**Dancing robot with remote control**

**Who and why**
- Children aged 5 to 8 want a robot that walks, dances and plays music at the press of a key. Parents buy it as a gift.
- We are a toy brand and have it built by a contract factory. It must go together by hand with ordinary tools and catalogue parts, and each set is run once before packing.

**What it does**
- Humanoid with a large head, lit eyes and a lit chest. The arms can be set in different poses.
- Goes forward and back, turns both ways on the spot, and dances, each at one key press.
- Holds at least 2.5 minutes of songs.
- Obeys an infrared remote from any side at 4 m.
- Crosses 1 m of table in 15 s at its fastest gait.
- Never falls over in mid-step.

**Size and mass**
- Robot: at most 250 mm high, 200 mm wide and 120 mm deep, at any point of its step.
- Remote: at most 120 x 80 x 35 mm.
- Whole set with cells: at most 600 g.

**Power**
- Robot runs at 4.5 V on household cells, for at least 1.5 hours of walking.
- The remote takes the same type of cell.
- Cells are reached only with a tool, and no small part comes loose.

**Safety and abuse**
- EN 71-1, 10 s each: 110 N press on the top of the head and on the eyes; 90 N pull on an arm and on a leg.
- 70 N from a child's hand that bends the head back.
- A child may hold the robot back, or press it down, while it runs. Nothing may break.
- Indoors, on smooth hard floors and tables.

**Business**
- 100,000 sets a year.
- Ex-works cost aim: US$7 a set, without cells.

**Design reasoning**

**Walking without balancing**

The brief wants a robot that walks and never falls. A true walker lifts a foot and stands on the other, with a heavy head on top. I keep both feet on the table instead. Each foot rolls, and the legs swing as the feet move past each other.

Turning on the spot needs two independent drives. Two motors in the torso would have to send their power down through hip and ankle. A motor in each foot avoids that and puts the weight low. A 130-size motor, 20.1 mm across, fits in a foot 36 mm wide and 30 mm high. Running both feet gives a glide, pulsing them in turn gives the walk, and running them against each other gives the turn.

Each foot stands on two 22 mm wheels at the heel and a 9 mm roller at the toe, 54.7 mm apart. The three AA cells weigh 69 g and sit 23 mm behind the robot's middle. They move the balance point back by 69/370 x 23 = 4 mm, and the axles are 19.5 mm back.

With a single bar for each leg, the torso could tip over the feet. So each leg is a parallelogram: the leg shell in front, and an acetal link 19 mm behind it, both 38 mm between pivots. Sole and torso stay parallel. A swing of 13 degrees each way moves a foot 38 x sin 13° = 8.5 mm from the middle. A foot is 88 mm long, so the robot is 88 + 17 = 105 mm deep at full stride.

The torso could still drift forward or back over both feet at once. A rocker in the pelvis stops that. Its balls, 28.5 mm out, sit in the thighs 8.5 mm behind the hip axis, so one leg must go back as the other comes forward. It tilts only 4 degrees. The link's sleeve runs in a slot of the thigh and ends the stride. In a turn the feet reach that stop first, and then the whole robot turns.

**Speed, grip and a hand that holds on**

The motor turns 12,500 rpm at 6 V, so about 9,400 at 4.5 V. Spur stages of 12 to 24 teeth give only 2 to 1 each, and the motor lies lengthwise while the axle lies crosswise. A single-start worm on a 24-tooth wheel turns the corner and gives 24 to 1. Two spur stages make it 96 to 1. That is 98 rpm unloaded. I count on 90, which gives 90 x π x 22 = 6,200 mm a minute, or 0.1 m/s.

Rolling on a table takes about 0.37 x 9.81 x 0.05 x 11 = 2 mN·m. If one foot carried all 370 g, its tyres would skid at 0.37 x 9.81 x 0.7 x 11 = 28 mN·m. I rate each axle at 20 mN·m. With about 30% efficiency through worm and gears, the motor then gives 20/96/0.3 = 0.7 mN·m, which I expect a 130 to manage; samples must show it.

A hand that presses the robot down adds grip, and then the teeth would take the motor's full torque. So a dog clutch on each axle slips at about 40 mN·m. At the 6 mm pitch radius of the axle gear that is 6.7 N on a tooth. The worm's lead angle is 5.7 degrees, so it should hold a resting foot without a brake.

Gears alternate between acetal and nylon, since unlike plastics wear each other less. The gear case is acetal too, so the 2 mm steel journals run in greased holes without bushes.

**Hips that survive a squeeze**

A child who squeezes the feet together with 20 N, 15 mm above the floor, bends the hip pivot with 20 x 62.6 = 1,250 N·mm. A 5 mm round has a section modulus of 12.3 mm³, so it sees 102 MPa, where even soft low-carbon steel yields at about 200. A moulded acetal peg yields at about 65 MPa. One 5 mm steel shaft, 75 mm long, therefore runs through both hip walls and carries both legs. It is cut from wire, pointed in a die, and drilled and tapped at both ends. The collared rod for the links and the stepped axles are cold-headed: at these numbers, heading makes a collar without cutting the rest away.

**Head, arms and light**

The head is an ellipsoid 110 mm wide. The infrared receiver sits under a translucent dome on its crown, where it sees all round. A press on the dome goes through the crown panel's feet and end ledges into the head, and two webs carry it down to the torso. The head bears on the torso itself, beside the neck collar. The collar only holds it on.

Powered arms would need two more motors and gear trains. At US$7 they lose. The arms turn by hand on acetal pegs, and a squeezed O-ring holds the pose. Under a 90 N pull straight along the peg, its thinnest section of 21 mm² sees 4.3 MPa, against acetal's 65. A pull at the hand, 30 mm lower, also bends it: if the peg took all of the 90 x 30 = 2,700 N·mm, its section modulus of 20 mm³ would mean 135 MPa. So the shoulder's face must take most of that, or the peg must get thicker; which one is to be worked out before release.

Visor and chest lens are clear blue polycarbonate. Behind each, a patterned polystyrene plate spreads the light of wide-angle lamps.

**Cells, wires and remote**

At 0.6 A walking, an AA cell gives roughly 1.5 Ah, or 2.5 hours. An AAA cell would last about one hour, so it is out. The remote takes two AA cells side by side in its handle; end to end they would be over 100 mm long. Each door has hooks or a hook, and a countersunk screw that a clip keeps in the door.

A voice chip stores 170 s of songs and speech. The motor leads stand still in a silicone sleeve at each hip and bend in a free bow below. Seven leads pass the neck. Plugs differ by job, so that none fits where it would do harm. Only the two motor plugs can be swapped, and the run before packing shows that.

**Making and building it**

At 100,000 sets a year nearly every plastic piece is injection moulded. Shells are ABS, 1.4 to 1.9 mm thick, split so that they draw straight off the mould. Slides are needed mainly at the hips and under the neck flange. Contacts are stamped brass. Cost also decides what is shared: both feet use the same gear case and gears, one spring serves five cells and two clutches, and 38 of the screws are one size, 2.3 x 8.

The drives are built first, then feet and legs close round them. The head closes round the collar. Rocker, rod, legs and shaft go on the torso front; head and arms are laid in, the leads plugged, and the back screwed on. The same screws open it again for repair.

**Check against the brief**

- Robot size: met, 226 high in mid-stride, 176 wide, 105 deep at full stride and 107 with an arm turned back.
- Remote size: met, 109 x 70 x 29 mm with emitter and grips.
- Mass: met as modelled, to be added up again with the stronger pieces and reshaped hips. My budget is 466 g, 370 g of it for the robot as in the sums above; adding up the pieces gives an estimate nearer 533 g, so those sums must be redone with the robot's share of it.
- Lights and one key per command: met by layout. Turning on the spot and holding a pose: to be tested, since the toe rollers must skid sideways in a turn and the O-rings' friction isn't measured yet.
- Songs: met, as long as speech takes at most 20 of the 170 s.
- 1 m in 15 s: to be tested on tables and smooth hard floors, about 10 s expected when gliding. The walk takes about twice as long.
- Upright in mid-step: met at rest, as all wheels and rollers stay down; quick starts and stops are to be tested, since the balance point is only about 15 mm ahead of the axles.
- 4.5 V and one type of cell: met. Walking time: to be tested, about 2.5 hours expected.
- Range of 4 m from any side: to be tested.
- Access to cells: met, by screwdriver. Whether the screw stays in its door is to be tested, as its thread could turn out of the new washer while a thumb holds the door shut. Wheels, tyres and grips need a pull test too, to show that none comes loose.
- Holding or pressing down: to be tested, with the clutch's slip torque.
- EN 71-1 loads: to be tested. Margins are thin in crown panel, eye plate, torso front, arm, leg and collar. A break could cut a child, so these pieces and the head's floor must get ribs or thicker walls. How much, and whether the shoulder pegs must get thicker too, is to be worked out, within the 600 - 533 = 67 g that the set has to spare.
- Head bent back: to be tested. I expect it to stay on, with the head's floor near its yield.
- Hand assembly: met, with a hand press and a soldering iron. Catalogue parts: met but for the necked door screws, which may have to be made to order. Plain countersunk screws from the catalogue must replace them, each kept in its door by a push-on retaining washer, whose hold is to be tested.
- Cost: not costed. The many moulds are the price of a jointed figure. Moulds, bought parts and labour must be priced against the US$7 before release; if they come to more, pieces must go or you must decide on the aim.

Other points stay open. The gap over each thigh stays open; a wall and a shelf keep fingers from the electrics. But the thigh narrows this gap as it swings and could pinch a child's finger, so thigh and torso must be reshaped until no finger fits in at any point of the step. That may cost some stride. The gear pins have only about 0.03 mm of interference, less than mouldings scatter, but a loose one stays captive. The sides of the remote's battery hump are 3 mm thick and may show sink, so they must be thinned or cored before the mould is cut.

The model that follows doesn't have the new thigh gap, the stronger pieces, the plain door screws or the thinner hump sides yet. All four hold up its release.

design.py (build123d, millimetres) builds the pieces and their assembly, and ends with product, the parts list, where each made piece names the folder of its shop programs. Its other words: bodies: what moves as one, the first standing still; joins: how the copies of a body hold; joints: a tree, each at 0 in the pose drawn; stops: copies that meet at the end of a range; loops: pins that close a linkage; couples: gears, screws, belts and cables; rolls: how it runs on the floor; cables: drawn only; order: each copy with the way it comes from, and how far; show: about six seconds of the product at work; along: threaded on before the wire is fixed; beside: lies by the product; yearly: how many are made in a year; spec: the ratings, loads, sizes and flows of such a product; drives: what moves each axis. Part 1 of 4:

FILE: design.py
"""Infrared dancing robot and its remote control.

Each foot holds a motor, a 96 to 1 gear train, a slip clutch and two wheels. Each leg is a parallelogram, and a
rocker in the pelvis sends one leg back as the other goes forward. x is the robot's left, -y its front.
"""

import math
from bisect import bisect
from collections import namedtuple
from functools import cache
from itertools import accumulate

from build123d import *


# ---------------------------------------------------------------- mouldings and screws
WALL, LIMB_WALL, CASE_WALL = 1.9, 1.5, 1.3
DRAFT, SHUT_DRAFT = math.tan(math.radians(0.7)), math.tan(math.radians(3.3))  # of walls; of edges where the halves of a mould shut on each other
FLOOR_R, CORNER_R = 0.8, 0.7  # inside radii, half of a wall: round a pocket's floor, and where other walls meet
ROOT_R, SMALL_R = 0.5, 0.3  # at the roots of ribs and bosses; at those of thin shelves and flanges, and on a rib's edges
BACK = (0, 1, 0)  # from the parting into a rear half
PLAY = 0.15  # round a piece that sits in a window
FLANGE, FLANGE_T = 1.4, 1.2  # behind a window: width, thickness
CAP_T, CAP_RIM = 1.6, 1.3  # of what stands through a window: thickness of its face and of its rim
PLATE_FACE, PLATE_T, PATTERN_H = WALL + 0.05 + FLANGE_T, 1.2, 0.4  # the plates that spread the light: depth under the skin, thickness, height of their pattern
SCREW_D, SCREW_HEAD_R, SCREW_L, SHORT_SCREW_L = 2.3, 2.2, 8, 6  # tapping screws
PILOT_R, CLEAR_R, POST_R, WELL_R, SLEEVE_R = 0.92, 1.3, 2.4, 2.45, 3.6
SPIGOT_R, SPIGOT_H, SEAT = 1.95, 0.9, 2.6  # a post's spigot; the screw head's seat above the joint face
BOARD_T = 1.6

# ---------------------------------------------------------------- head, about its centre
HEAD_Z, HEAD_A, HEAD_R = 177, 55, 42.7
HEAD_SCREWS = [(33, 26), (-33, 26), (32, -26), (-32, -26)]
EYE_X, EYE_Z, LOBE_R, BRIDGE_R = 21.8, 1.8, 19.7, 16.5
PROUD = 1.5  # visor and crown panel above the skin
CROWN_LEDGE, HEAD_SEAT, HEAD_SEAT_X = 24.8, -40.2, 23.5  # the crown panel rests on ledges, the head on the torso beside the collar
CROWN_FOOT_X, CROWN_FOOT_Z = 21, 34.4  # two feet beside the dome stand on shelves
EYE_BOARD_Y, EYE_SCREWS = -21, [(0, EYE_Z + 17.5), (0, EYE_Z - 17.5)]
EYE_LUG_Y, EYE_LUG_T, EYE_LUGS = -19, 1.4, [(s * EYE_X, EYE_Z + up) for s in (1, -1) for up in (24, -24)]  # the eye plate is screwed above and below each lobe
IRIS_RINGS, IRIS_BEADS, BEAD = (5.2, 9.6), ((11.7, 22), (14.9, 28)), (1.35, 0.65)  # radii; radius and count of each row of small rings; their radii
MOUTH = [(14.4, -23), (13, -28.2), (0, -30.5)]
BROW = [(0, -33.6), (13, -31.5), (21, -23), (26, -11), (28, 0)]
CROWN = [(0, -29.5), (7.5, -28), (12, -22), (17, -11), (20, 0)]
DOME_R, DOME_SEAT, DOME_TOP = 13.5, 38.4, 48
RECEIVER_Z = 41
EAR_R, EAR_FLANGE_R, EAR_X, EAR_RING_X = 19.9, 22.1, 43.5, 43.3
SPEAKER_R, SPEAKER_Y, SPEAKER_EDGE, CLAMP_X, CLAMP_T = 14, 30.5, 1.1, 19.5, 1.4
SPEAKER_H, SPEAKER_TRAY, SPEAKER_FLOOR, SPEAKER_CUP, SPEAKER_VENT = 5, 2.6, 22, 13.5, 2.2  # depths over all and of the basket; diameters of its floor, magnet cup and vents
SPEAKER_RIM, SPEAKER_RIM_H, CLAMP_DRAW = 2, 0.6, 0.15  # its gasket; the screws draw the clamp down by so much
NECK_A, NECK_B = 19, 14.7
NECK_FLOOR, NECK_WALL, NECK_FLANGE, NECK_FOOT = 140.2, 2, 2, 132.8  # the head's floor closes under a flange all round the neck, which runs on below the collar

# ---------------------------------------------------------------- torso, above the floor
UPRIGHT = Plane((0, 0, 0), (0, 0, 1), (0, 1, 0))  # rows: z, x from and to, y from and to, fullness
TORSO_TOP = 136.7
TORSO = dict(rows=[(56, -33, 33, -32, 23, 3.1), (90, -37, 37, -32.5, 25, 3.3), (104, -38, 38, -33, 26, 3.3), (118, -37, 37, -30.5, 26, 3.2),
                   (126, -35.5, 35.5, -27, 24.5, 2.9), (133, -32, 32, -22, 21, 2.7), (TORSO_TOP, -26, 26, -16.5, 16.5, 2.5)], start=(22, "dome"), at=UPRIGHT)
TORSO_SCREWS = [(34.2, 126), (-34.2, 126), (11, 61), (-11, 61)]
LENS = [(0, 121.8), (11, 121), (21.5, 118.5), (26.3, 114), (27.7, 108), (25.8, 102.5), (19.3, 93), (10.5, 84.7), (0, 81.4)]
YOKE = [(0, 124.8), (14.2, 126.7), (20.5, 123), (32, 126)]
BELLY = [(0, 61), (11.9, 64.8), (19.5, 73.7), (22.9, 85.9), (26.3, 93.5), (33, 99.6), (42, 104)]
STUD_X, STUD_Z = 20.3, 127.9
COLLAR = [(0, -24.2), (16, -21), (21.5, -9), (22, 0), (20.5, 10), (12, 16), (0, 17.5)]
COLLAR_SUNK = 0.25  # below the skin, so that the head bears on the torso
COLLAR_LEDGES = 126.3, 132.3  # under its flange, front and rear
CHEST_RING, CHEST_PITCH = (1.5, 0.8), 3.7  # radii and spacing of the rings behind the lens
MAIN_BOARD_Y, MAIN_SCREWS = -14, [(26, 94), (-26, 94)]
CHEST_LAMPS, STRAW_HAT = [(-6, 110), (6, 110), (0, 100.5)], 4.8  # these and the eyes' lamps are as high as wide, and shine over 120 degrees
SHOULDER_Z, SHOULDER_X = 123.3, 48.5
SHOULDER_RIB_X, SHOULDER_WALL = 41, 3.2  # a peg turns in a rib and in the end wall of its cap
SHOULDER_CAP = [(30, 10.5), (35, 12.8), (41, 13.7), (45.5, 13), (48, 10.5)]
SHOULDER_MARK = [(40.2, 128.7), (43, 128.5), (42.4, 119), (39.8, 117.7), (38, 121), (39.8, 122)]
PEG_R, PEG_COLLAR_R, PEG_SQUARE, O_RING_D, O_RING_CORD = 4.1, 5.5, 7, 6, 1.5
O_RING_X = SHOULDER_X - WALL / 2 - 0.2
HIP_WALL_X, HIP_OPENING = 22.5, [(-40, 50), (-40, 78), (-26, 80.5), (-21, 83), (-17, 85), (-13, 88.3), (-6, 92.5), (2, 93.4), (9, 91.5), (13, 86.5), (14.2, 80), (21, 71), (21, 50)]
HIP_WALL_TOPS, HIP_SHELF_Z, HIP_GUARD_Y = (87, 95.9), 94.8, -10  # front and rear; the rear wall and a shelf over the thigh reach forward to keep fingers out
PLUS_HOLE = (4.6, 89.7)  # in the right hip wall, for the lead from the cells
SWITCH_AT, SWITCH_L, SWITCH_W, SWITCH_H, SWITCH_PITCH = (-26, 3.5, 102), 12.7, 6.9, 8, 4.7
LEVER_L, LEVER_W, LEVER_H, SWITCH_TRAVEL = 4, 3, 4, 4

# ---------------------------------------------------------------- battery bays for IEC LR6 (AA) cells
CELL_R, CELL_L, CELL_PITCH = 7.15, 50.3, 15
BAY_HALF, BAY_DEEP, BAY_WALL, DOOR_T = 28.6, 14.6, 1.4, 1.6
CONTACT_T, CONTACT_W, CONTACT_H, TAG_W, TAG_L = 0.4, 11, 14.3, 3.4, 5
CONTACT_R, CONTACT_NOTCH, TAG_HOLE, TAG_HOLE_R, GUIDE_H = 1, (8, 7), 3.2, 0.6, 8
PIP_D, PIP_H, BARB, BARB_Y = 2.4, 0.6, 0.35, 4.2  # a pip meets a cell's button or centres its spring; barbs bite the slot
CONTACT_X = BAY_HALF - 0.05 - CONTACT_T  # the face that a spring bears on
SPRING_D, SPRING_WIRE, SPRING_FREE, SPRING_FITTED = 5, 0.5, 10, 2 * CONTACT_X - PIP_H - CELL_L
BAY = Plane((0, 15.9, 104.5), (-1, 0, 0), (0, 1, 0))  # the robot's: on its floor, x along the cells
PACK_Y, PACK_SCREW_Z, PACK_HOOKS = BAY.origin.Y + BAY_DEEP, 77.8, (-14, 14)
HOOK_W, HOOK_REACH, PACK_T = 7, 1.5, 1.6  # the hooks catch behind the face of the hump, which is so thick
DOOR_CLIP, DOOR_NECK = (1.5, 4, 0.4), 1.6  # a DIN 6799 clip on the neck of each door screw keeps it in its door, which lifts on its hooks as the screw is undone

# ---------------------------------------------------------------- left arm, as it hangs
ARM_LEAN = math.radians(27)
ARM_AXIS = Plane((48, 0, 123), (math.sin(ARM_LEAN), 0, -math.cos(ARM_LEAN)), (0, 1, 0))
ARM = dict(rows=[(-11, -6, 0, -2.5, 2.5, 2.1), (-9.3, -10, 4, -6, 6, 2.1), (-5, -15, 6, -9, 9, 2.1), (2, -20, 6, -11.2, 11.2, 2.2), (12, -24.3, 4.5, -12.3, 12.3, 2.3),
                 (20, -24.7, 2.5, -11.8, 11.8, 2.3), (25.5, -23.5, 0, -10.7, 10.7, 2.4), (28.3, -21, -2.5, -8.3, 8.3, 2.4)], at=ARM_AXIS)
HAND_FLOOR = 83.3
HAND = dict(rows=[(HAND_FLOOR, 64, 86.5, -11.5, 8.5, 2.6), (93, 64.5, 86.5, -12.5, 8.5, 2.4), (100, 65, 85, -10.7, 8, 2.3), (110, 66, 77, -6, 5.5, 2.2)], start=(4, "flat"), at=UPRIGHT)
ARM_X, ARM_FACE_T = SHOULDER_X + 0.3, 2.4  # the face at the shoulder and its thickness
ARM_CUFF = [(40, 110), (55, 108.5), (66.5, 106.3), (90, 120), (90, 150), (40, 150)]
ARM_PAD = [(56.8, 111.6), (59.3, 108.6), (76.3, 118.3), (71, 126.3)]
HAND_PAD = [(76.3, 103.3), (82, 106), (92, 104), (92, 88.3), (81, 87.6), (78.3, 94.8)]
FINGER_Y, FINGERS = 4.6, [((81.3, 85.3), (76, 76.6), 3.2, 1.8)]
THUMB = ((66.3, 88), (63.8, 80.3), 3.2, 1.6)
THUMB_PAD = (64.9, 88)  # joins the thumb's root to the seam
ARM_SCREWS = [(63, 119), (75, 93)]

# ---------------------------------------------------------------- left leg, about its hip pivot
LEG_X, HIP_Y, HIP_Z, LEG_L, STRIDE = 35, -19, 77.6, 38, 13
LINK_Y = -HIP_Y  # the link stands this far behind the leg's pivots
LEG = dict(rows=[(-10.5, 1.5, 31, -12, 15, 2.2), (8, 2.7, 31, -12, 14.5, 2.3), (13, 4, 30.5, -11.3, 12.7, 2.4), (16, 3.2, 32.8, -11.3, 12.9, 2.6), (25, 2.2, 33.9, -11.4, 12.7, 2.6),
                 (31, -2.4, 40.5, -15.5, 15.8, 2.6), (42, -9.2, 46, -19.3, 19.3, 2.8), (55, -12, 49, -21, 21.2, 3), (74, -13, 49, -21.5, 21.7, 3.3)],
           start=(12.5, "dome"), at=Plane((0, 0, 0), (0, 0, -1), (1, 0, 0)), count=34)
LEG_ARCH = [(-30, -43), (-9.5, -45), (-3, -52), (3, -60), (9.5, -69.5), (33, -68), (36, -59), (37, -46.5), (43.5, -37), (70, -35), (70, -90), (-30, -90)]
LEG_BAND = [(-25, -32), (-4.5, -34.5), (3, -45), (9, -53), (16.5, -65), (29, -67), (45, -63), (45, -85), (-25, -85)]
ANKLE_DISC, HIP_DISC, HIP_DIMPLES = (28, -56, 9.3), (16, -1.5, 5.5), [(13.4, 0.8), (20, -2)]
THIGH_CUFF = [(-5, -12.5), (40, -12.5), (40, -24.5), (-5, -24.5)]
THIGH_PAD = [(5.8, -18), (26, -15), (27, -26.5), (17, -28), (7.3, -26.3)]
SHIN_PANEL = [(15, -31.5), (23.5, -32), (25, -44.5), (17.5, -48), (13.7, -41)]
SHIN_VENTS = [((2.6, -42), (6.6, -40.4)), ((6, -46.3), (10, -44.8))]
LUG_R, LUG_IN, LUG_OUT, WASHER_R = 4.6, 12.2, 2.3, 4.4
HIP_SHAFT_R, HIP_SHAFT_END, LEAD_IN = 2.5, LEG_X + LUG_OUT + 0.2, 0.5  # both legs swing on one steel shaft; the chamfer of its ends and bores
HIP_BOSS_T, HIP_BOSS_H, HIP_BOSS_Y = 4, 11.6, 4.5  # carries shaft and rod in each hip wall, and reaches so far past the seam
HIP_THREAD, HIP_TAP_DRILL, HIP_TAP_L, HIP_HOLE_L = 2.5, 2.05, 7, 9  # M2.5 in each of its ends
LEG_SCREW = (31, -30)
ROD_R, ROD_L, ROD_COLLAR_R, ROD_COLLAR_X = 2.5, 75, 3.1, HIP_WALL_X - 1.2
EYE_R, JOURNAL_R, LINK_T, LINK_W, LINK_SLEEVE = 3.7, 2.3, 3, 7.8, 11.7
ROCKER_Y, ROCKER_ARM, ROCKER_HUB_R, BALL_R, ROCKER_T = -10.5, 28.5, 4.2, 2, 3
SWING = math.radians(STRIDE)
ROCKER_POST = HIP_Z - 5, HIP_Z + 3.2  # from and to; the hip shaft passes through it
ROCKER_TILT = math.degrees(math.asin((ROCKER_Y - HIP_Y) * math.tan(SWING) / ROCKER_ARM))
ROCKER_WINDOW = ROCKER_Y - 2.3, ROCKER_Y + 6.1, HIP_Z - ROCKER_HUB_R - 0.3, HIP_Z + ROCKER_HUB_R + 0.3  # in the hip walls: y and z from and to
LEAD_Y, LEAD_Z, LEAD_NOTCH, LEAD_SLOT = -8.6, 65.7, 2.6, 4.7  # the motor leads stand still in a notch of the hip wall; the thigh's slot passes their plug
LEAD_SLEEVE_D, LEAD_SLEEVE_X = 3, (19.5, 28.5)
STEP, ANKLE_Z = LEG_L * math.sin(SWING), HIP_Z - LEG_L * math.cos(SWING)

# ---------------------------------------------------------------- left foot, with the feet side by side
FOOT = dict(rows=[(0.5, -49, 38.5, -18, 18, 3, 4.5), (13, -49.7, 38.5, -18, 18, 3, 4.5), (17, -48, 38, -17.4, 17.4, 2.9, 4.5), (23, -43.5, 35, -15.6, 15.6, 2.7, 4.5),
                  (28, -35.5, 25, -11, 11, 2.5, 3.5), (30.4, -27, 10, -6, 6, 2.3, 2.5)], at=Plane((0, 0, 0), (0, 0, 1), (-1, 0, 0)))
SOLE_Z, SOLE_T = 1.5, 1.4
FOOT_SCREWS = [(-44.5, 5.4), (34.2, 5.4)]
TOE_SEAM = [(-55, 13.6), (-42, 13.6), (-29, 15.3), (-16.5, 19), (-12.5, 6), (-11.3, 6), (-15.5, 20), (-22, 34), (-23.2, 34), (-17.2, 20.5), (-29, 17.4), (-43, 15.8), (-55, 15.8)]
SOLE_STEP = [(-41, 0), (-37.5, 5.6), (-16, 5.6), (-13.5, 0)]
# the drive
MODULE, PINION, WHEEL, CENTRES, BACKLASH = 0.5, 12, 24, 9, 0.08
MOTOR_R, MOTOR_FLATS, MOTOR_L, MOTOR_Y, MOTOR_Z = 10.05, 15.1, 25, -2, 14.8  # 130 can
MOTOR_BOSSES, MOTOR_ROOM = ((3.05, 1.6), (5, 2)), 0.5  # radius and height, front and rear; the room behind the can, which crush ribs take up
WORM_D, WORM_L, WORM_Y = 5, 8, 0.8
TYRE_R, RIM_R, WHEEL_W, TYRE_STRETCH, WHEEL_CAP = 11, 9, 3.5, 0.3, 1
TYRE_SEAT, RIM_LUGS, RIM_LUG = (0.3, WHEEL_W), 12, (0.6, 2, 1.2)  # from and to; a lug's height, length and width
SHAFT_R, AXLE_R, AXLE_COLLAR_R, AXLE_COLLAR_X = 1, 1.4, 2.2, 6.5
WORM_WHEEL, AXLE = (6.6, MOTOR_Z + (WORM_D + MODULE * WHEEL) / 2 + 0.05), (19.5, TYRE_R)
GEAR_SPAN = math.dist(WORM_WHEEL, AXLE)
FIRST_MESH = math.atan2(AXLE[1] - WORM_WHEEL[1], AXLE[0] - WORM_WHEEL[0]) + math.acos(GEAR_SPAN / 2 / CENTRES)
MIDDLE = (WORM_WHEEL[0] + CENTRES * math.cos(FIRST_MESH), WORM_WHEEL[1] + CENTRES * math.sin(FIRST_MESH))
CASE_X, GEAR_ROOM, FORK_IN, FORK_OUT = 9, 7.7, 1.7, 3.3
GEAR_PLANES = 1.5, 2, 6, 7.5  # the worm wheel's face toward the cover; the middle gear's pinion, then its wheel, from and to
TOOTH_ROOM = 0.8  # between worm wheel and middle pinion, whose teeth pass each other: twice the end play of a gear
CLUTCH_X, CLUTCH_R, CLUTCH_T, DOGS, DOG_H = 4.6, 5, 0.9, 8, 0.5  # the face where the axle gear meets the clutch ring
SPRING_POCKET = 0.5
SPRING_SEAT_X = GEAR_PLANES[1] + SPRING_POCKET - SPRING_FITTED
SPRING_CLIP = 2.3, 6, 0.6  # DIN 6799: groove, outside, thickness
AXLE_GROOVE = SPRING_SEAT_X - SPRING_CLIP[2], SPRING_SEAT_X + 0.05
WHEEL_X = CASE_X + 0.5
AXLE_END = WHEEL_X + WHEEL_W
AXLE_KNURLS = [(0.3 - AXLE_END, -WHEEL_X - 0.3), (CLUTCH_X + 0.2, AXLE_COLLAR_X - 0.2), (WHEEL_X + 0.3, AXLE_END - 0.3)]
CASE_SCREW, CASE_PEGS = (5, 7.3), [(-22, MOTOR_Z), (3, 20)]
CASE_OUTLINE = [(MOTOR_Y - 1.3, 3), (AXLE[0] + 8, 3), (AXLE[0] + 8, 16.4), (12, 31.4), (MOTOR_Y - 1.3, 31.4)]
FORK_PIVOTS = [(HIP_Y, ANKLE_Z), (HIP_Y + LINK_Y, ANKLE_Z)]
CRADLE_TOP = MOTOR_Z + MOTOR_R + CASE_WALL + 0.25
ROLLER_Y, ROLLER_R, ROLLER_W, PIN_L = -35.2, 4.5, 8, 18

# ---------------------------------------------------------------- remote control, standing on its foot
REMOTE = dict(rows=[(-0.15, -21.5, 21.5, -8.7, 13, 3.2), (28, -23, 23, -9, 14, 3.2), (44, -21, 21, -9, 14, 3.2), (51, -20.7, 20.7, -9, 14, 3.2), (57, -25.5, 25.5, -9, 14, 3.3), (66, -30.3, 30.3, -9, 14, 3.4),
                    (77, -32, 32, -9, 14, 3.4), (88, -30.3, 30.3, -9, 13.5, 3.3), (97, -25, 25, -8.3, 11.5, 3), (103.6, -15, 15, -5, 6, 2.5)], start=(4, "flat"), at=UPRIGHT, count=30)
REMOTE_AT, REMOTE_TURN = (112, 45, 0), 22
KEYS_Z, DANCE_KEY_Z, INDICATOR_Z, EMITTER_Z = 76, 42, 96, 100.3
EMITTER_PANEL, EMITTER_JOG = (13, 3.8), 2.2  # the raised oval on the top; the emitter's legs stand so far behind its axis
EMITTER_POCKET_W, EMITTER_FLOOR, EMITTER_CHEEK, EMITTER_SLIT = 6.1, 1.2, 1, 1  # round its flange: width inside, thickness of floor and sides, the gap for its legs
ARROW, ARROW_PLACES = [(1.2, -2.3), (1.2, 0), (2.4, 0), (0, 2.3)], [(0, KEYS_Z + 10.7), (0, KEYS_Z - 10.7), (-18.5, KEYS_Z), (18.5, KEYS_Z)]
KEY_SWITCHES = [(0, KEYS_Z + 10), (0, KEYS_Z - 10), (-16.5, KEYS_Z), (16.5, KEYS_Z), (0, DANCE_KEY_Z)]
REMOTE_SCREWS, REMOTE_BOARD_SCREWS = [(20, 92), (-20, 92), (13, 5), (-13, 5)], [(0, KEYS_Z), (0, 53)]
REMOTE_BOARD_Y, REMOTE_BOARD_T, MAT_Y, MAT_T, KEY_TOP = -2.7, 1.2, -4.45, 0.9, -10.5
REMOTE_BAY, REMOTE_DOOR_SCREW_Z = Plane((0, 2.1, 42.3), (0, 0, -1), (0, 1, 0)), 9.3
GRIP = [(19.5, 50), (13, 41), (10.5, 28), (12.5, 15), (19, 6)]
GRIP_STUDS = (17, 39)

# ---------------------------------------------------------------- sockets and solder points on the boards (x, z)
SOCKETS = {"supply": (-24.5, 116), "left motor": (11.5, 89), "right motor": (-11.5, 89), "speaker": (19, 116.5), "eyes": (-15, 116.5), "receiver": (0, 116.5)}
# pitch, hole in the board, housing past the outer pins, housing from and to across the row, its height alone and with its plug, pin's thickness and tail
Series = namedtuple("Series", "pitch hole end near far high mated pin tail")
JST_XH, JST_PH = Series(2.5, 1, 2.45, -2.35, 3.4, 7, 9.8, 0.64, 3.4), Series(2, 0.75, 1.95, -1.7, 2.8, 6, 8, 0.5, 3.4)
JST_ZH, PICOBLADE = Series(1.5, 0.73, 1.5, -1.3, 2.2, 4.5, 5.6, 0.5, 2.7), Series(1.25, 0.5, 1.5, -2.05, 1.15, 4.2, 5.6, 0.3, 2.3)
# series and ways: no lead fits the socket of another, except those of the two motors, which take no harm from it
CONNECTORS = {"supply": (JST_XH, 2), "left motor": (JST_PH, 2), "right motor": (JST_PH, 2), "speaker": (JST_ZH, 2), "eyes": (PICOBLADE, 2), "receiver": (JST_PH, 3)}
LEAD_PITCH, LEAD_HOLE_R = 2.54, 0.45  # of the lamps and the receiver
EYE_LAMPS, EMITTER_PADS = [(EYE_X, EYE_Z), (-EYE_X, EYE_Z)], (0, INDICATOR_Z - 4.5)
REMOTE_PADS, PAD_PITCH, WIRE_D = (-11.5, 38.5), 3.6, 0.9
MAIN_OUTLINE = [(17, 84.5), (20, 89.5), (30, 89.5), (30, 120)]
EYE_OUTLINE = [(4.2, 21), (4.2, 10), (9, 6.5), (27, 6.5)]  # a quarter, about the eyes' height
REMOTE_OUTLINE = [(16.5, 35), (16.5, 56), (23, 67), (23, 85), (14, 88.5), (12, 98.5)]


# ================================================================ sculpted bodies
def section(x, y0, y1, z0, z1, n0, n1, mid, side):
    """The outline across X at x: y0 to y1 wide at height mid, z0 to z1 high. n0, n1: fullness toward y0 and y1 (2 is an ellipse). Both halves lean in by their draft."""
    y, half, edges = (y0 + y1) / 2, (y1 - y0) / 2, []
    for high in (z1 - mid, z0 - mid) if side == 0 else ((z1 if side > 0 else z0) - mid,):
        lean, fine = 0.026 * abs(high), []
        for k in range(201):
            c, s = math.cos(k * math.pi / 200), math.sin(k * math.pi / 200) * (0 < k < 200)
            power = 2 / (n1 if c > 0 else n0)
            fine.append(Vector(x, y + (half - lean * s ** power) * math.copysign(abs(c) ** power, c), mid + high * s ** power))
        run = [0, *accumulate((b - a).length for a, b in zip(fine, fine[1:]))]
        spots = [(bisect(run, s := run[-1] * k / 16) - 1, s) for k in range(1, 16)]
        points = [fine[0], *(fine[i] + (fine[i + 1] - fine[i]) * ((s - run[i]) / (run[i + 1] - run[i])) for i, s in spots), fine[-1]]
        ways = [Vector(0, -lean, way * high).normalized() * (run[-1] / 16) for way in (1, -1)]
        edges.append(Edge.make_spline(points, ways, parameters=list(range(17)), scale=False))
    return Wire([*edges, Edge.make_line((x, y0, mid), (x, y1, mid))] if side else edges)


def rounded(row, depth, how):
    """Rows that close the start over depth: a "dome", or "flat" with an edge of that radius."""
    x, y0, y1, z0, z1, *fullness = row
    y, out = (y0 + y1) / 2, []
    for f in (0.15, 0.3, 0.4, 0.5, 0.6, 0.7, 0.8, 0.87, 0.93, 0.97, 0.99, 1):
        size, edge = (f, 0) if how == "dome" else (1, depth * (1 - f))
        out.append((x + depth * (1 - math.sqrt(1 - f * f)), y + (y0 - y) * size + edge, y + (y1 - y) * size - edge, z0 * size + edge, z1 * size - edge, *fullness))
    return out


def even(rows, count):
    """Rows at even steps, on curves that pass through the given ones and never overshoot them."""
    steps = [math.hypot(b[0] - a[0], max(abs(v - u) for u, v in zip(a[1:5], b[1:5]))) for a, b in zip(rows, rows[1:])]
    rates = [[(v - u) / h for u, v in zip(a, b)] for a, b, h in zip(rows, rows[1:], steps)]
    slopes = [rates[0], *([2 * p * q / (p + q) if p * q > 0 else 0 for p, q in zip(a, b)] for a, b in zip(rates, rates[1:])), rates[-1]]
    out = []
    for i in range(count):
        s, k = i * sum(steps) / (count - 1), 0
        while k < len(steps) - 1 and s > steps[k]:
            s, k = s - steps[k], k + 1
        t, h = s / steps[k], steps[k]
        out.append([(1 + 2 * t) * (1 - t) ** 2 * a + t * (1 - t) ** 2 * h * p + t * t * (3 - 2 * t) * b + t * t * (t - 1) * h * q for a, b, p, q in zip(rows[k], rows[k + 1], slopes[k], slopes[k + 1])])
    return out


def body(rows, wall=0, side=0, start=None, at=Plane.XY, count=20):
    """A smooth solid along X through rows (x, y0, y1, z0, z1, fullness), parted at z = 0; its ends lean in by their draft.
    wall: so far inside the skin (outside, if negative). side: 1 or -1 gives that half only, a little past the parting."""
    rows = [(*row[:6], row[-1]) for row in rows]
    rows, wires = even((rounded(rows[0], *start) if start else rows[:1]) + rows[1:], count), []
    for k, row in enumerate(rows):
        a, b = rows[max(k - 1, 0)], rows[min(k + 1, count - 1)]
        leans = [math.atan2((b[i] - a[i]) * (-1) ** i, b[0] - a[0]) for i in range(1, 5)]
        along = wall * math.sin(sum(leans) / 4)
        sizes = [row[i] - (-1) ** i * (wall - along * math.sin(t)) / math.cos(t) for i, t in enumerate(leans, 1)]
        wires.append(section(row[0] + along, *sizes, *row[5:], -side * (0.3 + 0.05 * wall), side))
    first, last, lean = wires[0].center().X + 0.1, wires[-1].center().X - 0.1, 50 * DRAFT
    ends = outline([(first, 0), (first + lean, -50), (last - lean, -50), (last, 0), (last - lean, 50), (first + lean, 50)])
    return at * (Solid.make_loft(wires) & along_y(ends, -100, 100))


# ================================================================ outlines and plain features
def outline(points, radius=0):
    face = Face(Wire.make_polygon(points))
    return face.fillet_2d(radius, face.vertices()) if radius else face


def both_sides(points):
    """The right half of an outline, and its mirror image."""
    return [*points, *((-x, y) for x, y in points[::-1] if x)]


def all_round(points):
    """A quarter of an outline, from the y axis to the x axis, and its three mirror images."""
    return both_sides([*points, *((x, -y) for x, y in points[-2::-1])])


def curve(points, grow=0):
    """A smooth closed outline through points that run counterclockwise, grown on all sides."""
    line = Edge.make_spline(points, periodic=True)
    spots = [line.position_at(k / 32) + line.tangent_at(k / 32).cross(Vector(0, 0, 1)) * grow for k in range(32)]
    return Face(Wire([Edge.make_spline(spots, periodic=True)]))


def disc(x, y, radius):
    return Pos(x, y) * Face(Wire.make_circle(radius))


def oval(x, y, a, b):
    return Pos(x, y) * Face(Wire.make_ellipse(a, b))


def slot(a, b, width):
    a, b = Vector(a), Vector(b)
    way = (b - a).normalized() * (width / 2)
    across = Vector(-way.Y, way.X)
    return Face(Wire([Edge.make_line(a - across, b - across), Edge.make_three_point_arc(b - across, b + way, b + across),
                      Edge.make_line(b + across, a + across), Edge.make_three_point_arc(a + across, a - way, a - across)]))


def along_x(face, x0, x1):
    """An outline in (y, z), drawn out from x0 to x1."""
    return Solid.extrude(Plane.YZ.offset(x0) * face, Vector(x1 - x0, 0, 0))


def along_y(face, y0, y1):
    """An outline in (x, z), drawn out from y0 to y1."""
    return Solid.extrude(Plane.XZ.offset(-y0) * face, Vector(0, y1 - y0, 0))


def along_z(face, z0, z1):
    return Solid.extrude(Plane.XY.offset(z0) * face, Vector(0, 0, z1 - z0))


def tapered(shape, grow, at, z0, z1, draft=2 * DRAFT):
    """The outline shape(grow) at z0 on the plane, narrowing by its draft toward z1."""
    ends = [(z0, grow), (z1, grow - draft * abs(z1 - z0))]
    return at * Solid.make_loft([Pos(0, 0, z) * shape(more).outer_wire() for z, more in ends], ruled=True)


def grown(face):
    return lambda grow: Face(face.outer_wire().offset_2d(grow, Kind.INTERSECTION)) if abs(grow) > 1e-6 else face


def block(x0, x1, y0, y1, z0, z1):
    return Solid.make_box(abs(x1 - x0), abs(y1 - y0), abs(z1 - z0), Plane((min(x0, x1), min(y0, y1), min(z0, z1))))


def turned(profile, at=Plane.XY):
    """A profile of (radius, height) points, revolved about the plane's normal."""
    return at * Solid.revolve(Plane.XZ * outline(profile), 360, Axis.Z)


def pin(at, radius, z0, z1, draft=DRAFT):
    """A round boss or hole along the plane's normal: radius at z0, growing by its draft toward z1."""
    return turned([(0, z0), (radius, z0), (radius + draft * abs(z1 - z0), z1), (0, z1)], at)


def rib(at, length, width, z0, z1, draft=DRAFT, radius=0):
    """A rectangle on the plane, length by width at z0, growing by its draft toward z1."""
    ends = [(z0, 0), (z1, draft * abs(z1 - z0))]
    faces = [Pos(0, 0, z) * outline(both_sides([(length / 2 + more, -width / 2 - more), (length / 2 + more, width / 2 + more)]), radius and radius + more) for z, more in ends]
    return at * Solid.make_loft([face.outer_wire() for face in faces], ruled=True)


def crush_rib(at, high, start, end):
    """A round rib along the plane's normal, with a pointed lead-in at its start."""
    return turned([(0, start), (high, start + 1.5), (high, end), (0, end)], at)


def round_meeting(result, bodies, radius, side):
    """Rounds the edges along which the bodies meet. side: the way from the parting into a half shell; the radius ends at the parting."""
    return result.fillet(radius, [edge for edge in new_edges(*bodies, combined=result) if not side or (edge @ 0.5).dot(Vector(side)) > 0])


def rooted(room, features, radius=ROOT_R, side=None):
    """What is left of a room when ribs, bosses or walls stand in it, with a radius round the root of each."""
    return round_meeting(room.cut(*features), [room, *features], radius, side)


def blended(skin, boss, radius=CORNER_R, side=None):
    """A body and what stands on it, with a radius where they meet."""
    return round_meeting(skin.fuse(boss), [skin, boss], radius, side)


def dished(room, way, radius=FLOOR_R):
    """A room with a radius round its floor, the face that lies furthest that way."""
    return room.fillet(radius, room.faces().sort_by(Axis((0, 0, 0), way))[-1].edges())


def rearward(x, z, y=0):
    return Plane((x, y, z), (1, 0, 0), (0, 1, 0))


def forward(x, z, y=0):
    return Plane((x, y, z), (1, 0, 0), (0, -1, 0))


def inward(y, z, x=0):
    return Plane((x, y, z), (0, 1, 0), (-1, 0, 0))


def outward(y, z, x=0):
    return Plane((x, y, z), (0, 1, 0), (1, 0, 0))


def beside(x=0, y=0):
    """All that lies on one side of a parting plane through the origin."""
    return block(0, 300 * x, -300, 300, -300, 300) if x else block(-300, 300, 0, 300 * y, -300, 300)


# ================================================================ a screwed joint; the plane lies in the joint face and looks at the screw's head
def post(at):
    return pin(at, POST_R, 0, -45)


def butted(at, radius, u, v, height):
    """A post or sleeve that is joined fully to the wall or corner at (u, v) beside it."""
    return rib(Plane(at.from_local_coords((u / 2, v / 2)), at.x_dir, at.z_dir), abs(u) + 2 * radius, abs(v) + 2 * radius, 0, height, radius=radius - 0.2)


def door_post(at):
    return rib(at, 2 * POST_R, 7.4, -9.5, 1, radius=1)


def door_pilot(at):
    _, outside, thick = DOOR_CLIP
    return [pilot(at.offset(-thick - 0.1), 7.5, 0), pin(at, outside / 2 + 0.4, -thick - 0.1, 0.1, 0)]


def spigot(at):
    return pin(at, SPIGOT_R, -0.5, SPIGOT_H, 0)


def pilot(at, depth=7, mouth=SPIGOT_H):
    return turned([(0, -depth), (PILOT_R - DRAFT * (depth + mouth), -depth), (PILOT_R, mouth - 0.3), (PILOT_R + 0.2, mouth), (PILOT_R + 0.2, mouth + 0.1), (0, mouth + 0.1)], at)


def sleeve(at):
    return pin(at, SLEEVE_R, 0, 45)


def well(at):
    socket = SPIGOT_R + 0.1
    return turned([(0, -0.1), (socket + 0.3, -0.1), (socket, 0.3), (socket, SPIGOT_H + 0.1), (CLEAR_R, SPIGOT_H + 0.1), (CLEAR_R, SEAT), (WELL_R, SEAT), (WELL_R + 45 * DRAFT, SEAT + 45), (0, SEAT + 45)], at)


def countersink(at):
    return turned([(0, -3), (CLEAR_R, -3), (CLEAR_R, CLEAR_R - SCREW_HEAD_R - 0.1), (SCREW_HEAD_R + 0.6, 0.5), (0, 0.5)], at)


def window_plug(skin, prism, proud, thick=CAP_T, back=PLATE_FACE):
    """A cap that stands through a window in a shell, with a flange behind the shell's wall. skin(depth) and prism(grow) give the shell and the window."""
    cap = (skin(-proud) & prism(-PLAY)).fuse(skin(WALL + 0.05) & prism(FLANGE))
    return cap - (skin(thick - proud) & prism(-PLAY - CAP_RIM)) - skin(back)


def rounded_plug(skin, prism):
    """A window plug whose rim has a radius inside, and one at the root of its flange."""
    plug = blended(skin(-PROUD) & prism(-PLAY), skin(WALL + 0.05) & prism(FLANGE), SMALL_R)
    hollow, rim = skin(CAP_T - PROUD), prism(-PLAY - CAP_RIM)
    return plug - round_meeting(hollow & rim, [hollow, rim], FLOOR_R, None) - skin(PLATE_FACE)


def raised_rings(skin, places, outer, inner):
    """Small rings about places (x, z) on the front of a curved skin; their walls are drafted along y, as the mould opens."""
    rings, reach = [], 3
    for x, z in places:
        point, normal = skin.find_intersection_points(Axis((x, -60, z), (0, 1, 0)))[0]
        wall, hole = (pin(forward(x, z, point.Y), radius - reach * SHUT_DRAFT, way * reach, -way * reach, SHUT_DRAFT) & pin(Plane(point, z_dir=normal), 5, *span, 0)
                      for radius, way, span in ((outer, 1, (-0.5, PATTERN_H)), (inner, -1, (0.05, 1))))
        rings.append(wall - hole)
    return rings


# ================================================================ head
@cache
def head_skin(wall=0, seam=0):
    """The head's ellipsoid, wall inside its skin. seam: 0 for the front half, 180 for the rear, -90 for the crown."""
    arc = Edge.make_ellipse(HEAD_A - wall, HEAD_R - wall, start_angle=0, end_angle=180)
    return Rot(seam, 0, 0) * Solid.revolve(Face(Wire([arc, Edge.make_line(arc @ 1, arc @ 0)])), 360, Axis.X)


def goggles(grow=0):
    """Two round lobes and the hollow arcs that bridge them."""
    lobe, bridge = LOBE_R + grow, BRIDGE_R - grow
    high = math.sqrt((lobe + bridge) ** 2 - EYE_X ** 2)
    x, z = EYE_X * bridge / (lobe + bridge), high * lobe / (lobe + bridge)
    arcs = [Edge.make_three_point_arc((s * x, -s * z), (s * (EYE_X + lobe), 0), (s * x, s * z)) for s in (1, -1)]
    arcs += [Edge.make_three_point_arc((s * x, s * z), (0, s * (high - bridge)), (-s * x, s * z)) for s in (1, -1)]
    return Pos(0, EYE_Z) * Face(Wire(arcs))


def visor_window(grow=0):
    return tapered(goggles, grow + 0.5, Plane.XZ, 12, 50)


def crown_window(grow=0):
    return tapered(lambda more: curve(all_round(CROWN), more), grow + 0.28, Plane.XY, CROWN_LEDGE + 0.1, 60)


def ear_hole(grow=0):
    return pin(outward(0, 0), EAR_R + PLAY + grow, -70, 70, 0)


def neck_hole(grow=0):
    return along_z(oval(0, 0, NECK_A + PLAY + grow, NECK_B + PLAY + grow), -50, -30)


def head_ribs(side):
    """The ribs behind the ears, and the ledge and shelves under the crown panel."""
    gap = rib(rearward(0, 0), 120, 30, -30, 1) if side < 0 else rib(rearward(0, 0), 120, 3.4, 21.3, -1)  # clears the visor; keys the ears
    ear_ribs = [rib(rearward(end * (EAR_X - 0.95), 0), 1.2, 60, -side, side * 28).cut(gap, pin(outward(0, 0), 18.5, -60, 60, 0)) for end in (1, -1)]
    ledge = rib(rearward(0, CROWN_LEDGE - 0.65), 12, 1.3, side * 29.3, side * 40, radius=SMALL_R * (side > 0))
    shelves = [rib(rearward(end * (CROWN_FOOT_X + 5.6), CROWN_FOOT_Z - 1.1), 12, 2.1, -side, side * 22, radius=SMALL_R * (side > 0)) for end in (1, -1)]
    return [*ear_ribs, ledge, *shelves]


def head_half(side, room):
    """The shell on that side (-1 is the front) round its room, with brow, ear rings and floor."""
    seam = 0 if side < 0 else 180
    ring = HEAD_R * math.sqrt(1 - (EAR_RING_X / HEAD_A) ** 2)
    floor = rib(rearward(0, NECK_FLOOR - HEAD_Z - 10.1), 80, 20, -side, side * 30)
    with BuildPart() as shell:
        add(head_skin(0, seam))
        add(head_skin(-0.5, seam) & along_z(curve(all_round(BROW)), 20, 60))
        add(rib(rearward(0, HEAD_SEAT + 1.5), 2 * HEAD_SEAT_X, 3, -side, side * 5, -DRAFT))
        add(room - floor, mode=Mode.SUBTRACT)
        add(beside(y=side), mode=Mode.INTERSECT)
        groove = [(ring - 0.3, EAR_RING_X - 0.3), (ring + 1.5, EAR_RING_X - 0.4), (ring - 0.1, EAR_RING_X + 1.5)]
        add([turned(groove, at) for at in (outward(0, 0), inward(0, 0))], mode=Mode.SUBTRACT)
    return shell.part


def head_lip(inner, outer, high):
    return along_y(oval(0, 0, HEAD_A - outer, HEAD_R - outer) - oval(0, 0, HEAD_A - inner, HEAD_R - inner), -0.5, high) - block(-25, 25, -5, 5, -60, -30)


def make_head_front():
    joints, board_posts, lug_posts = ([rearward(*at, y) for at in places] for places, y in ((HEAD_SCREWS, 0), (EYE_SCREWS, EYE_BOARD_Y), (EYE_LUGS, EYE_LUG_Y)))
    mouth = outline(both_sides(MOUTH[::-1]), 1.5)
    with BuildPart() as shell:
        add(head_half(-1, head_skin(WALL, 0).cut(*head_ribs(-1), *(post(at) for at in joints + board_posts + lug_posts))))
        add(head_lip(WALL - 0.02, 0.96, 1.2))
        add([spigot(at) for at in joints])
        add(along_y(mouth, -50, -20) - head_skin(0.9) - (along_y(grown(mouth)(-1.1), -50, -20) & head_skin(0.2)), mode=Mode.SUBTRACT)
        add([visor_window(), crown_window(), ear_hole() - block(-EAR_X, EAR_X, -30, 30, -30, 30), neck_hole()], mode=Mode.SUBTRACT)
        add([pilot(at, 12) for at in joints] + [pilot(at, 11, 0) for at in board_posts] + [pilot(at, 7.5, 0) for at in lug_posts], mode=Mode.SUBTRACT)
    return shell.part


def make_head_rear():
    joints, clamp_posts = [rearward(*at) for at in HEAD_SCREWS], [forward(s * CLAMP_X, 0, SPEAKER_Y - SPEAKER_EDGE + CLAMP_DRAW) for s in (1, -1)]
    seat = turned([(12.3, SPEAKER_Y), (SPEAKER_R + 0.1, SPEAKER_Y), (SPEAKER_R + 0.1, SPEAKER_Y - 1), (SPEAKER_R + 1, SPEAKER_Y - 1), (SPEAKER_R + 1.2, 45), (12.1, 45)], rearward(0, 0))
    grille = [(0, 0), *((r * math.cos(k * math.tau / n), r * math.sin(k * math.tau / n)) for r, n in ((4.8, 6), (9.6, 12)) for k in range(n))]
    webs = [rib(rearward(end * (HEAD_SEAT_X + 1.3), -4), 1, 73, -3, 40) - along_x(oval(0, -1, 15, 27), -30, 30) for end in (1, -1)]  # carry a press on the crown down to the torso
    room = rooted(head_skin(WALL, 180), [seat], CORNER_R)
    for features in (head_ribs(1), webs, [sleeve(at) for at in joints] + [post(at) for at in clamp_posts]):
        room = rooted(room, features, side=BACK)
    with BuildPart() as shell:
        add(head_half(1, room))
        add(head_lip(WALL + 0.5, 0.9, 1.3), mode=Mode.SUBTRACT)
        add([crown_window(), ear_hole() - block(-EAR_X, EAR_X, -30, 30, -30, 30), neck_hole()], mode=Mode.SUBTRACT)
        add([well(at) for at in joints] + [pilot(at, 7.5, 0) for at in clamp_posts], mode=Mode.SUBTRACT)
        add([pin(rearward(*at), 1.2, 36, 46, 0) for at in grille], mode=Mode.SUBTRACT)
    return shell.part


def make_visor():
    with BuildPart() as visor:
        add(rounded_plug(head_skin, visor_window))
        chamfer(visor.faces().sort_by(SortBy.AREA)[-1].edges(), 0.7)
    return visor.part


def make_eye_plate():
    """Backs the visor's flange. The lamps shine through it, and light its rings, rays and ribs."""
    tubes, lugs = [rearward(*at, EYE_BOARD_Y) for at in EYE_SCREWS], [rearward(*at, EYE_LUG_Y) for at in EYE_LUGS]
    spines = [slot(*ends, 2 * SLEEVE_R + 0.8) for ends in (EYE_SCREWS, EYE_LUGS[:2], EYE_LUGS[2:])]
    beads = [(x + radius * math.cos(k * math.tau / count), z + radius * math.sin(k * math.tau / count)) for x, z in EYE_LAMPS for radius, count in IRIS_BEADS for k in range(count)]
    with BuildSketch() as pattern:
        with Locations(EYE_LAMPS):
            for radius in IRIS_RINGS[::-1]:
                Circle(radius)
                Circle(radius - 1, mode=Mode.SUBTRACT)
            with PolarLocations(6.9, 12):
                Rectangle(2, 1)
        with Locations((0, EYE_Z)), GridLocations(1.4, 1, 7, 1):
            Rectangle(0.7, 18)
    with BuildPart() as plate:
        add(head_skin(PLATE_FACE) & along_y((goggles(FLANGE - 0.1) + spines).faces()[0], -60, -12))
        add(head_skin(PLATE_FACE - PATTERN_H) & Compound([along_y(face, -60, -12) for face in pattern.faces()]))
        add(head_skin(PLATE_FACE + PLATE_T).cut(*(pin(at, SLEEVE_R, 0, -25) for at in tubes), *(pin(at, SLEEVE_R, EYE_LUG_T, -25) for at in lugs)), mode=Mode.SUBTRACT)
        add([pin(at, POST_R + 0.1, 0.1, -25) for at in tubes], mode=Mode.SUBTRACT)
        add([hole for at in lugs for hole in (pin(at, POST_R + 0.1, 0, -25), pin(at, CLEAR_R, -1, EYE_LUG_T + 1, 0))], mode=Mode.SUBTRACT)
        add(raised_rings(head_skin(PLATE_FACE), beads, *BEAD))
    return plate.part


def make_crown_panel():
    seat = pin(Plane.XY, DOME_R + 2, DOME_SEAT, 50, 0) & head_skin(-0.5, -90)
    feet = [rib(Plane((end * CROWN_FOOT_X, 0, 0)), 4, 7, CROWN_FOOT_Z + 0.05, 40) & head_skin(WALL + 0.2, -90) for end in (1, -1)]
    with BuildPart() as panel:
        add(rounded_plug(lambda wall: head_skin(wall, -90), crown_window))
        add(seat)
        fillet(panel.edges(Select.NEW), ROOT_R)
        add(feet)
        add(pin(Plane.XY, DOME_R + 0.05, DOME_SEAT - 3, 50), mode=Mode.SUBTRACT)
    return panel.part


def make_dome():
    """Lets the infrared in from all sides; the receiver is cemented between its two ribs."""
    skirt, thick = 42.3, 1.3
    with BuildPart() as dome:
        with BuildSketch(Plane.XZ):
            with BuildLine():
                Polyline((DOME_R - 0.05, skirt), (DOME_R, DOME_SEAT), (DOME_R + 1.8, DOME_SEAT), (DOME_R + 1.8, DOME_SEAT - 1.2), (DOME_R - thick, DOME_SEAT - 1.2), (DOME_R - thick - 0.1, skirt - 0.2))
                Spline((DOME_R - 0.05, skirt), (9, DOME_TOP - 1.8), (0, DOME_TOP), tangents=[(-0.3, 1), (-1, 0)])
                Spline((DOME_R - thick - 0.1, skirt - 0.2), (8.5, DOME_TOP - 1.8 - thick), (0, DOME_TOP - thick), tangents=[(-0.3, 1), (-1, 0)])
                Line((0, DOME_TOP), (0, DOME_TOP - thick))
            make_face()
        revolve(axis=Axis.Z)
        add([rib(Plane((s * 3.7, 0, 0)), 1.3, 6, RECEIVER_Z + 0.5, DOME_TOP - 1) for s in (1, -1)])
    return dome.part


def make_ear():
    """Along z, from the head's centre."""
    with BuildPart() as ear:
        with BuildSketch(Plane.XZ):
            with BuildLine():
                Polyline((EAR_R - 0.15, 48), (EAR_R, EAR_X + 1.1), (EAR_FLANGE_R, EAR_X + 1.1), (EAR_FLANGE_R, EAR_X), (EAR_R - 1.6, EAR_X), (EAR_R - 1.8, 47.5))
                ThreePointArc((EAR_R - 0.15, 48), (15.6, 51.7), (9.8, 54.2))
                Polyline((9.8, 54.2), (9, 56), (6.4, 56.6), (6.2, 55.7), (3.9, 55.9), (3.7, 56.9), (0, 57.2), (0, 54.7), (7.5, 54), (8.6, 52.7))
                ThreePointArc((EAR_R - 1.8, 47.5), (14.5, 50.3), (8.6, 52.7))
            make_face()
        revolve(axis=Axis.Z)
        add(block(3, 7, -1.2, 1.2, 55.2, 56.4))  # bridges the ring groove
        add(block(18.6, 21, -1.5, 1.5, EAR_X - 1.3, EAR_X + 0.5))  # key
    return ear.part


def make_speaker_clamp():
    with BuildPart() as clamp:
        with BuildSketch():
            Circle(SPEAKER_R + 1.5)
            SlotCenterToCenter(2 * CLAMP_X, 7)
            Circle(SPEAKER_R - 1.3, mode=Mode.SUBTRACT)
            with Locations((CLAMP_X, 0), (-CLAMP_X, 0)):
                Circle(CLEAR_R, mode=Mode.SUBTRACT)
        extrude(amount=CLAMP_T)
    return clamp.part


# ================================================================ battery bays, about the middle of their floor; x along the cells
def cell_rows(count):
    return [(k - (count - 1) / 2) * CELL_PITCH for k in range(count)]


def contact_places(count):
    """The cells lie head to foot, the first with its plus toward +x. Gives (end, y) of the end contacts and of the bridges."""
    rows = cell_rows(count)
    return [(1, rows[0]), ((-1) ** count, rows[-1])], [(-(-1) ** k, rows[k] + CELL_PITCH / 2) for k in range(count - 1)]


def bay_walls(count, grow=BAY_WALL):
    """The sides run into the floor with a radius; the ends stay square, as the contacts stand against them."""
    box = rib(Plane.XY, 2 * (BAY_HALF + grow), count * CELL_PITCH + 2 * grow, -grow, BAY_DEEP + 2)
    return box.fillet(CORNER_R + grow, box.edges().filter_by(Axis.X).group_by(Axis.Z)[0])


def bay(count):
    """The room for the cells, with dividers, slots for the contacts and holes for their tags."""
    ends, bridges = contact_places(count)
    plates = [(end, y, CONTACT_W) for end, y in ends] + [(end, y, CONTACT_W + CELL_PITCH) for end, y in bridges]
    place = lambda x, y: Plane((x, y, 0))
    guides = [rib(place(end * BAY_HALF, 0), 3.1, 80, GUIDE_H, -1) for end in (1, -1)]
    dividers = [rib(place(0, y), 40, 1.2, 3, -1, radius=SMALL_R) for _, y in bridges]
    with BuildPart() as room:
        add(rooted(rooted(bay_walls(count, 0), guides), dividers))
        add([rib(place(end * (BAY_HALF - 0.28), y), 0.56, wide + 0.2, 0, GUIDE_H + ROOT_R + 0.1) for end, y, wide in plates])
        add([rib(place(end * (BAY_HALF - 1.3), y), 2.4, wide - 2.6, 0, GUIDE_H + ROOT_R + 0.1) for end, y, wide in plates])
        add([block(end * (BAY_HALF - 1.1), end * BAY_HALF, y - TAG_W / 2 - 0.2, y + TAG_W / 2 + 0.2, -BAY_WALL - 0.1, 0) for end, y in ends])
    return room.part

def hook_notch(x, z, y):
    """Lets a door's hook through the bay's wall at height z, under the face at y."""
    return block(x - HOOK_W / 2 - 0.15, x + HOOK_W / 2 + 0.15, y - 3.1, y + 1, z - 0.5, z + BAY_WALL + 0.25)


def hook_seat(x, z, y):
    """Squares the inside corner above a hook's notch, so that its toe lies flat behind the inner face at y."""
    return block(x - HOOK_W / 2 - PLAY, x + HOOK_W / 2 + PLAY, y - 2 * CORNER_R, y, z + BAY_WALL, z + BAY_WALL + HOOK_REACH)


def hook(x, z, y):
    profile = [(y + 0.5, z + 0.2), (y - 2.9, z + 0.2), (y - 2.9, z + BAY_WALL + HOOK_REACH), (y - 2.1, z + BAY_WALL + HOOK_REACH), (y - 1.7, z + BAY_WALL + 0.7), (y - 1.7, z + BAY_WALL), (y + 0.5, z + BAY_WALL)]
    return along_x(outline(profile), x - HOOK_W / 2, x + HOOK_W / 2)


def barbed_edge(x):
    """The side of a contact, as (x, y, corner radius)."""
    return [(x, 0, CONTACT_R), (x, BARB_Y - 2, 0), (x + BARB, BARB_Y, 0), (x + BARB, BARB_Y + 0.3, 0), (x, BARB_Y + 0.4, 0), (x, CONTACT_H, CONTACT_R)]


def contact_blank(bridge):
    """A bridge has notches, one of which lets a door's hook pass; an end contact has a tag for its lead."""
    x, y = (size / 2 for size in CONTACT_NOTCH)
    half = ([(x, y, CONTACT_R), (x, 0, CONTACT_R), *barbed_edge((CONTACT_W + CELL_PITCH) / 2), (x, CONTACT_H, CONTACT_R), (x, CONTACT_H - y, CONTACT_R)] if bridge else
            [(TAG_W / 2, -TAG_L, CONTACT_R), (TAG_W / 2, 0, CONTACT_T / 2), *barbed_edge(CONTACT_W / 2)])
    return half + [(-u, v, radius) for u, v, radius in half[::-1]]


def contact_plate(blank, pips):
    pip = lambda x, up: turned([(0, up), (PIP_D / 2 + PIP_H, up), (PIP_D / 2, up - PIP_H), (0, up - PIP_H)], Plane((x, CONTACT_H / 2, 0)))
    with BuildPart() as plate:
        with BuildSketch() as flat:
            Polygon(*((x, y) for x, y, _ in blank), align=None)
            for x, y, radius in blank:
                if radius:
                    fillet(flat.vertices().sort_by_distance((x, y, 0))[0], radius)
        extrude(amount=CONTACT_T)
        add([pip(x, 0) for x in pips])
        add([pip(x, CONTACT_T) for x in pips], mode=Mode.SUBTRACT)
    return plate.part


def make_bridge_contact():
    return contact_plate(contact_blank(True), cell_rows(2))


def make_end_contact():
    with BuildPart() as contact:
        add(contact_plate(contact_blank(False), [0]))
        with Locations((0, -TAG_HOLE)):
            Hole(TAG_HOLE_R)  # takes the lead
    return contact.part


def make_cell_spring():
    """Also the spring of each clutch."""
    with BuildPart() as spring:
        with BuildSketch():
            Circle(SPRING_D / 2)
            Circle(SPRING_D / 2 - SPRING_WIRE, mode=Mode.SUBTRACT)
        extrude(amount=SPRING_FITTED)
    return spring.part


# ================================================================ torso
@cache
def torso_skin(wall=0, side=0):
    return body(**TORSO, wall=wall, side=side)


def shoulder_cap(wall, end):
    """The ball at the left (end 1) or right shoulder; its flat end leans by its draft."""
    points = [(r - wall, x - wall * (x > 45) * (x - 44) / 4) for x, r in SHOULDER_CAP]
    edges = [Edge.make_spline(points), *Wire.make_polygon([points[-1], (0, SHOULDER_X - wall), (0, points[0][1]), points[0]], close=False).edges()]
    return Plane((0, 0, SHOULDER_Z), (0, 0, -1), (end, 0, 0)) * Rot(0, 0, 15) * Solid.revolve(Plane.XZ * Face(Wire(edges)), 360, Axis.Z)


def lens_window(grow=0):
    return tapered(lambda more: curve(both_sides(LENS[::-1]), more), grow + 0.35, Plane.XZ, 15, 45)


def collar_window(grow=0):
    return tapered(grown(outline(both_sides(COLLAR), 3)), grow + 0.35, Plane.XY, 120, 155)


def collar_opening(grow=0):
    return collar_window(grow) - block(-40, 40, 5, 40, 100, 130)  # spares the battery bay


def rocker_window(end):
    y0, y1, z0, z1 = ROCKER_WINDOW
    return along_x(outline([(y0, z0), (y1, z0), (y1, z1), (y0, z1)], 1), end * (HIP_WALL_X - HIP_BOSS_T - 1), end * (HIP_WALL_X + 1))


def hip_opening(end):
    return tapered(grown(outline(HIP_OPENING)), 1, Plane.YZ, end * (HIP_WALL_X + 50), end * HIP_WALL_X)


def pack(wall=0):
    """The hump on the back that holds the cells."""
    return rib(rearward(0, 104), 61.8 - 2 * wall, 60 - 2 * wall, PACK_Y - min(wall, PACK_T), -1 - wall, radius=5 - wall)


def hip_walls(side):
    return [rib(rearward(end * (HIP_WALL_X - 0.7), HIP_WALL_TOPS[side > 0] - 25), 1.5, 50, -side * 2, side * 38, radius=SMALL_R * (side > 0)) for end in (1, -1)]


def shoulder_ribs(side, end):
    return [rib(rearward(end * x, SHOULDER_Z), thick, 30, -side, side * 15) for x, thick in ((SHOULDER_RIB_X + 0.7, 1.4), (SHOULDER_X - SHOULDER_WALL / 2, SHOULDER_WALL))]


def torso_half(side, room):
    """The shell on that side (-1 is the front) round its room, with shoulders and hips."""
    skin = blended(torso_skin(0, side), pack(), side=BACK) if side > 0 else torso_skin(0, side)
    with BuildPart() as shell:
        add(skin.fuse(shoulder_cap(0, 1), shoulder_cap(0, -1)))
        add(room, mode=Mode.SUBTRACT)
        add(beside(y=side), mode=Mode.INTERSECT)
        add([hip_opening(1), hip_opening(-1), collar_opening()], mode=Mode.SUBTRACT)
        for at in (outward(0, SHOULDER_Z), inward(0, SHOULDER_Z)):
            add(pin(at, PEG_R + 0.1, SHOULDER_RIB_X - 1, SHOULDER_X + 1, 0), mode=Mode.SUBTRACT)
            add(turned([(12.9, 44.3), (14.5, 43.3), (14.2, 45.6)], at), mode=Mode.SUBTRACT)  # sets off the cap's rim
    return shell.part


def hip_holes(end):
    """For the hip shaft and the hip rod; the rod's collar seats in the left one."""
    across, face, shaft, rod = outward if end > 0 else inward, HIP_WALL_X, HIP_SHAFT_R + 0.05, ROD_R - 0.01
    mouth = lambda r, x: [(r, x - 0.3), (r + 0.3, x)]
    seat = [*mouth(rod, ROD_COLLAR_X), (ROD_COLLAR_R + 0.1, ROD_COLLAR_X)] if end > 0 else mouth(rod, face)
    ways = [(HIP_Y, 0, shaft, mouth(shaft, face)), (HIP_Y + LINK_Y, face - HIP_BOSS_T - 1, rod, seat)]
    return [turned([(0, start), (r, start), *more, (more[-1][0], face + 1), (0, face + 1)], across(y, HIP_Z)) for y, start, r, more in ways]


def rocker_post_way():
    """Lens and diffuser are notched to pass over the rocker's post."""
    return block(-JOURNAL_R - 0.5, JOURNAL_R + 0.5, -40, -15, ROCKER_POST[0], ROCKER_POST[1] + 0.4)
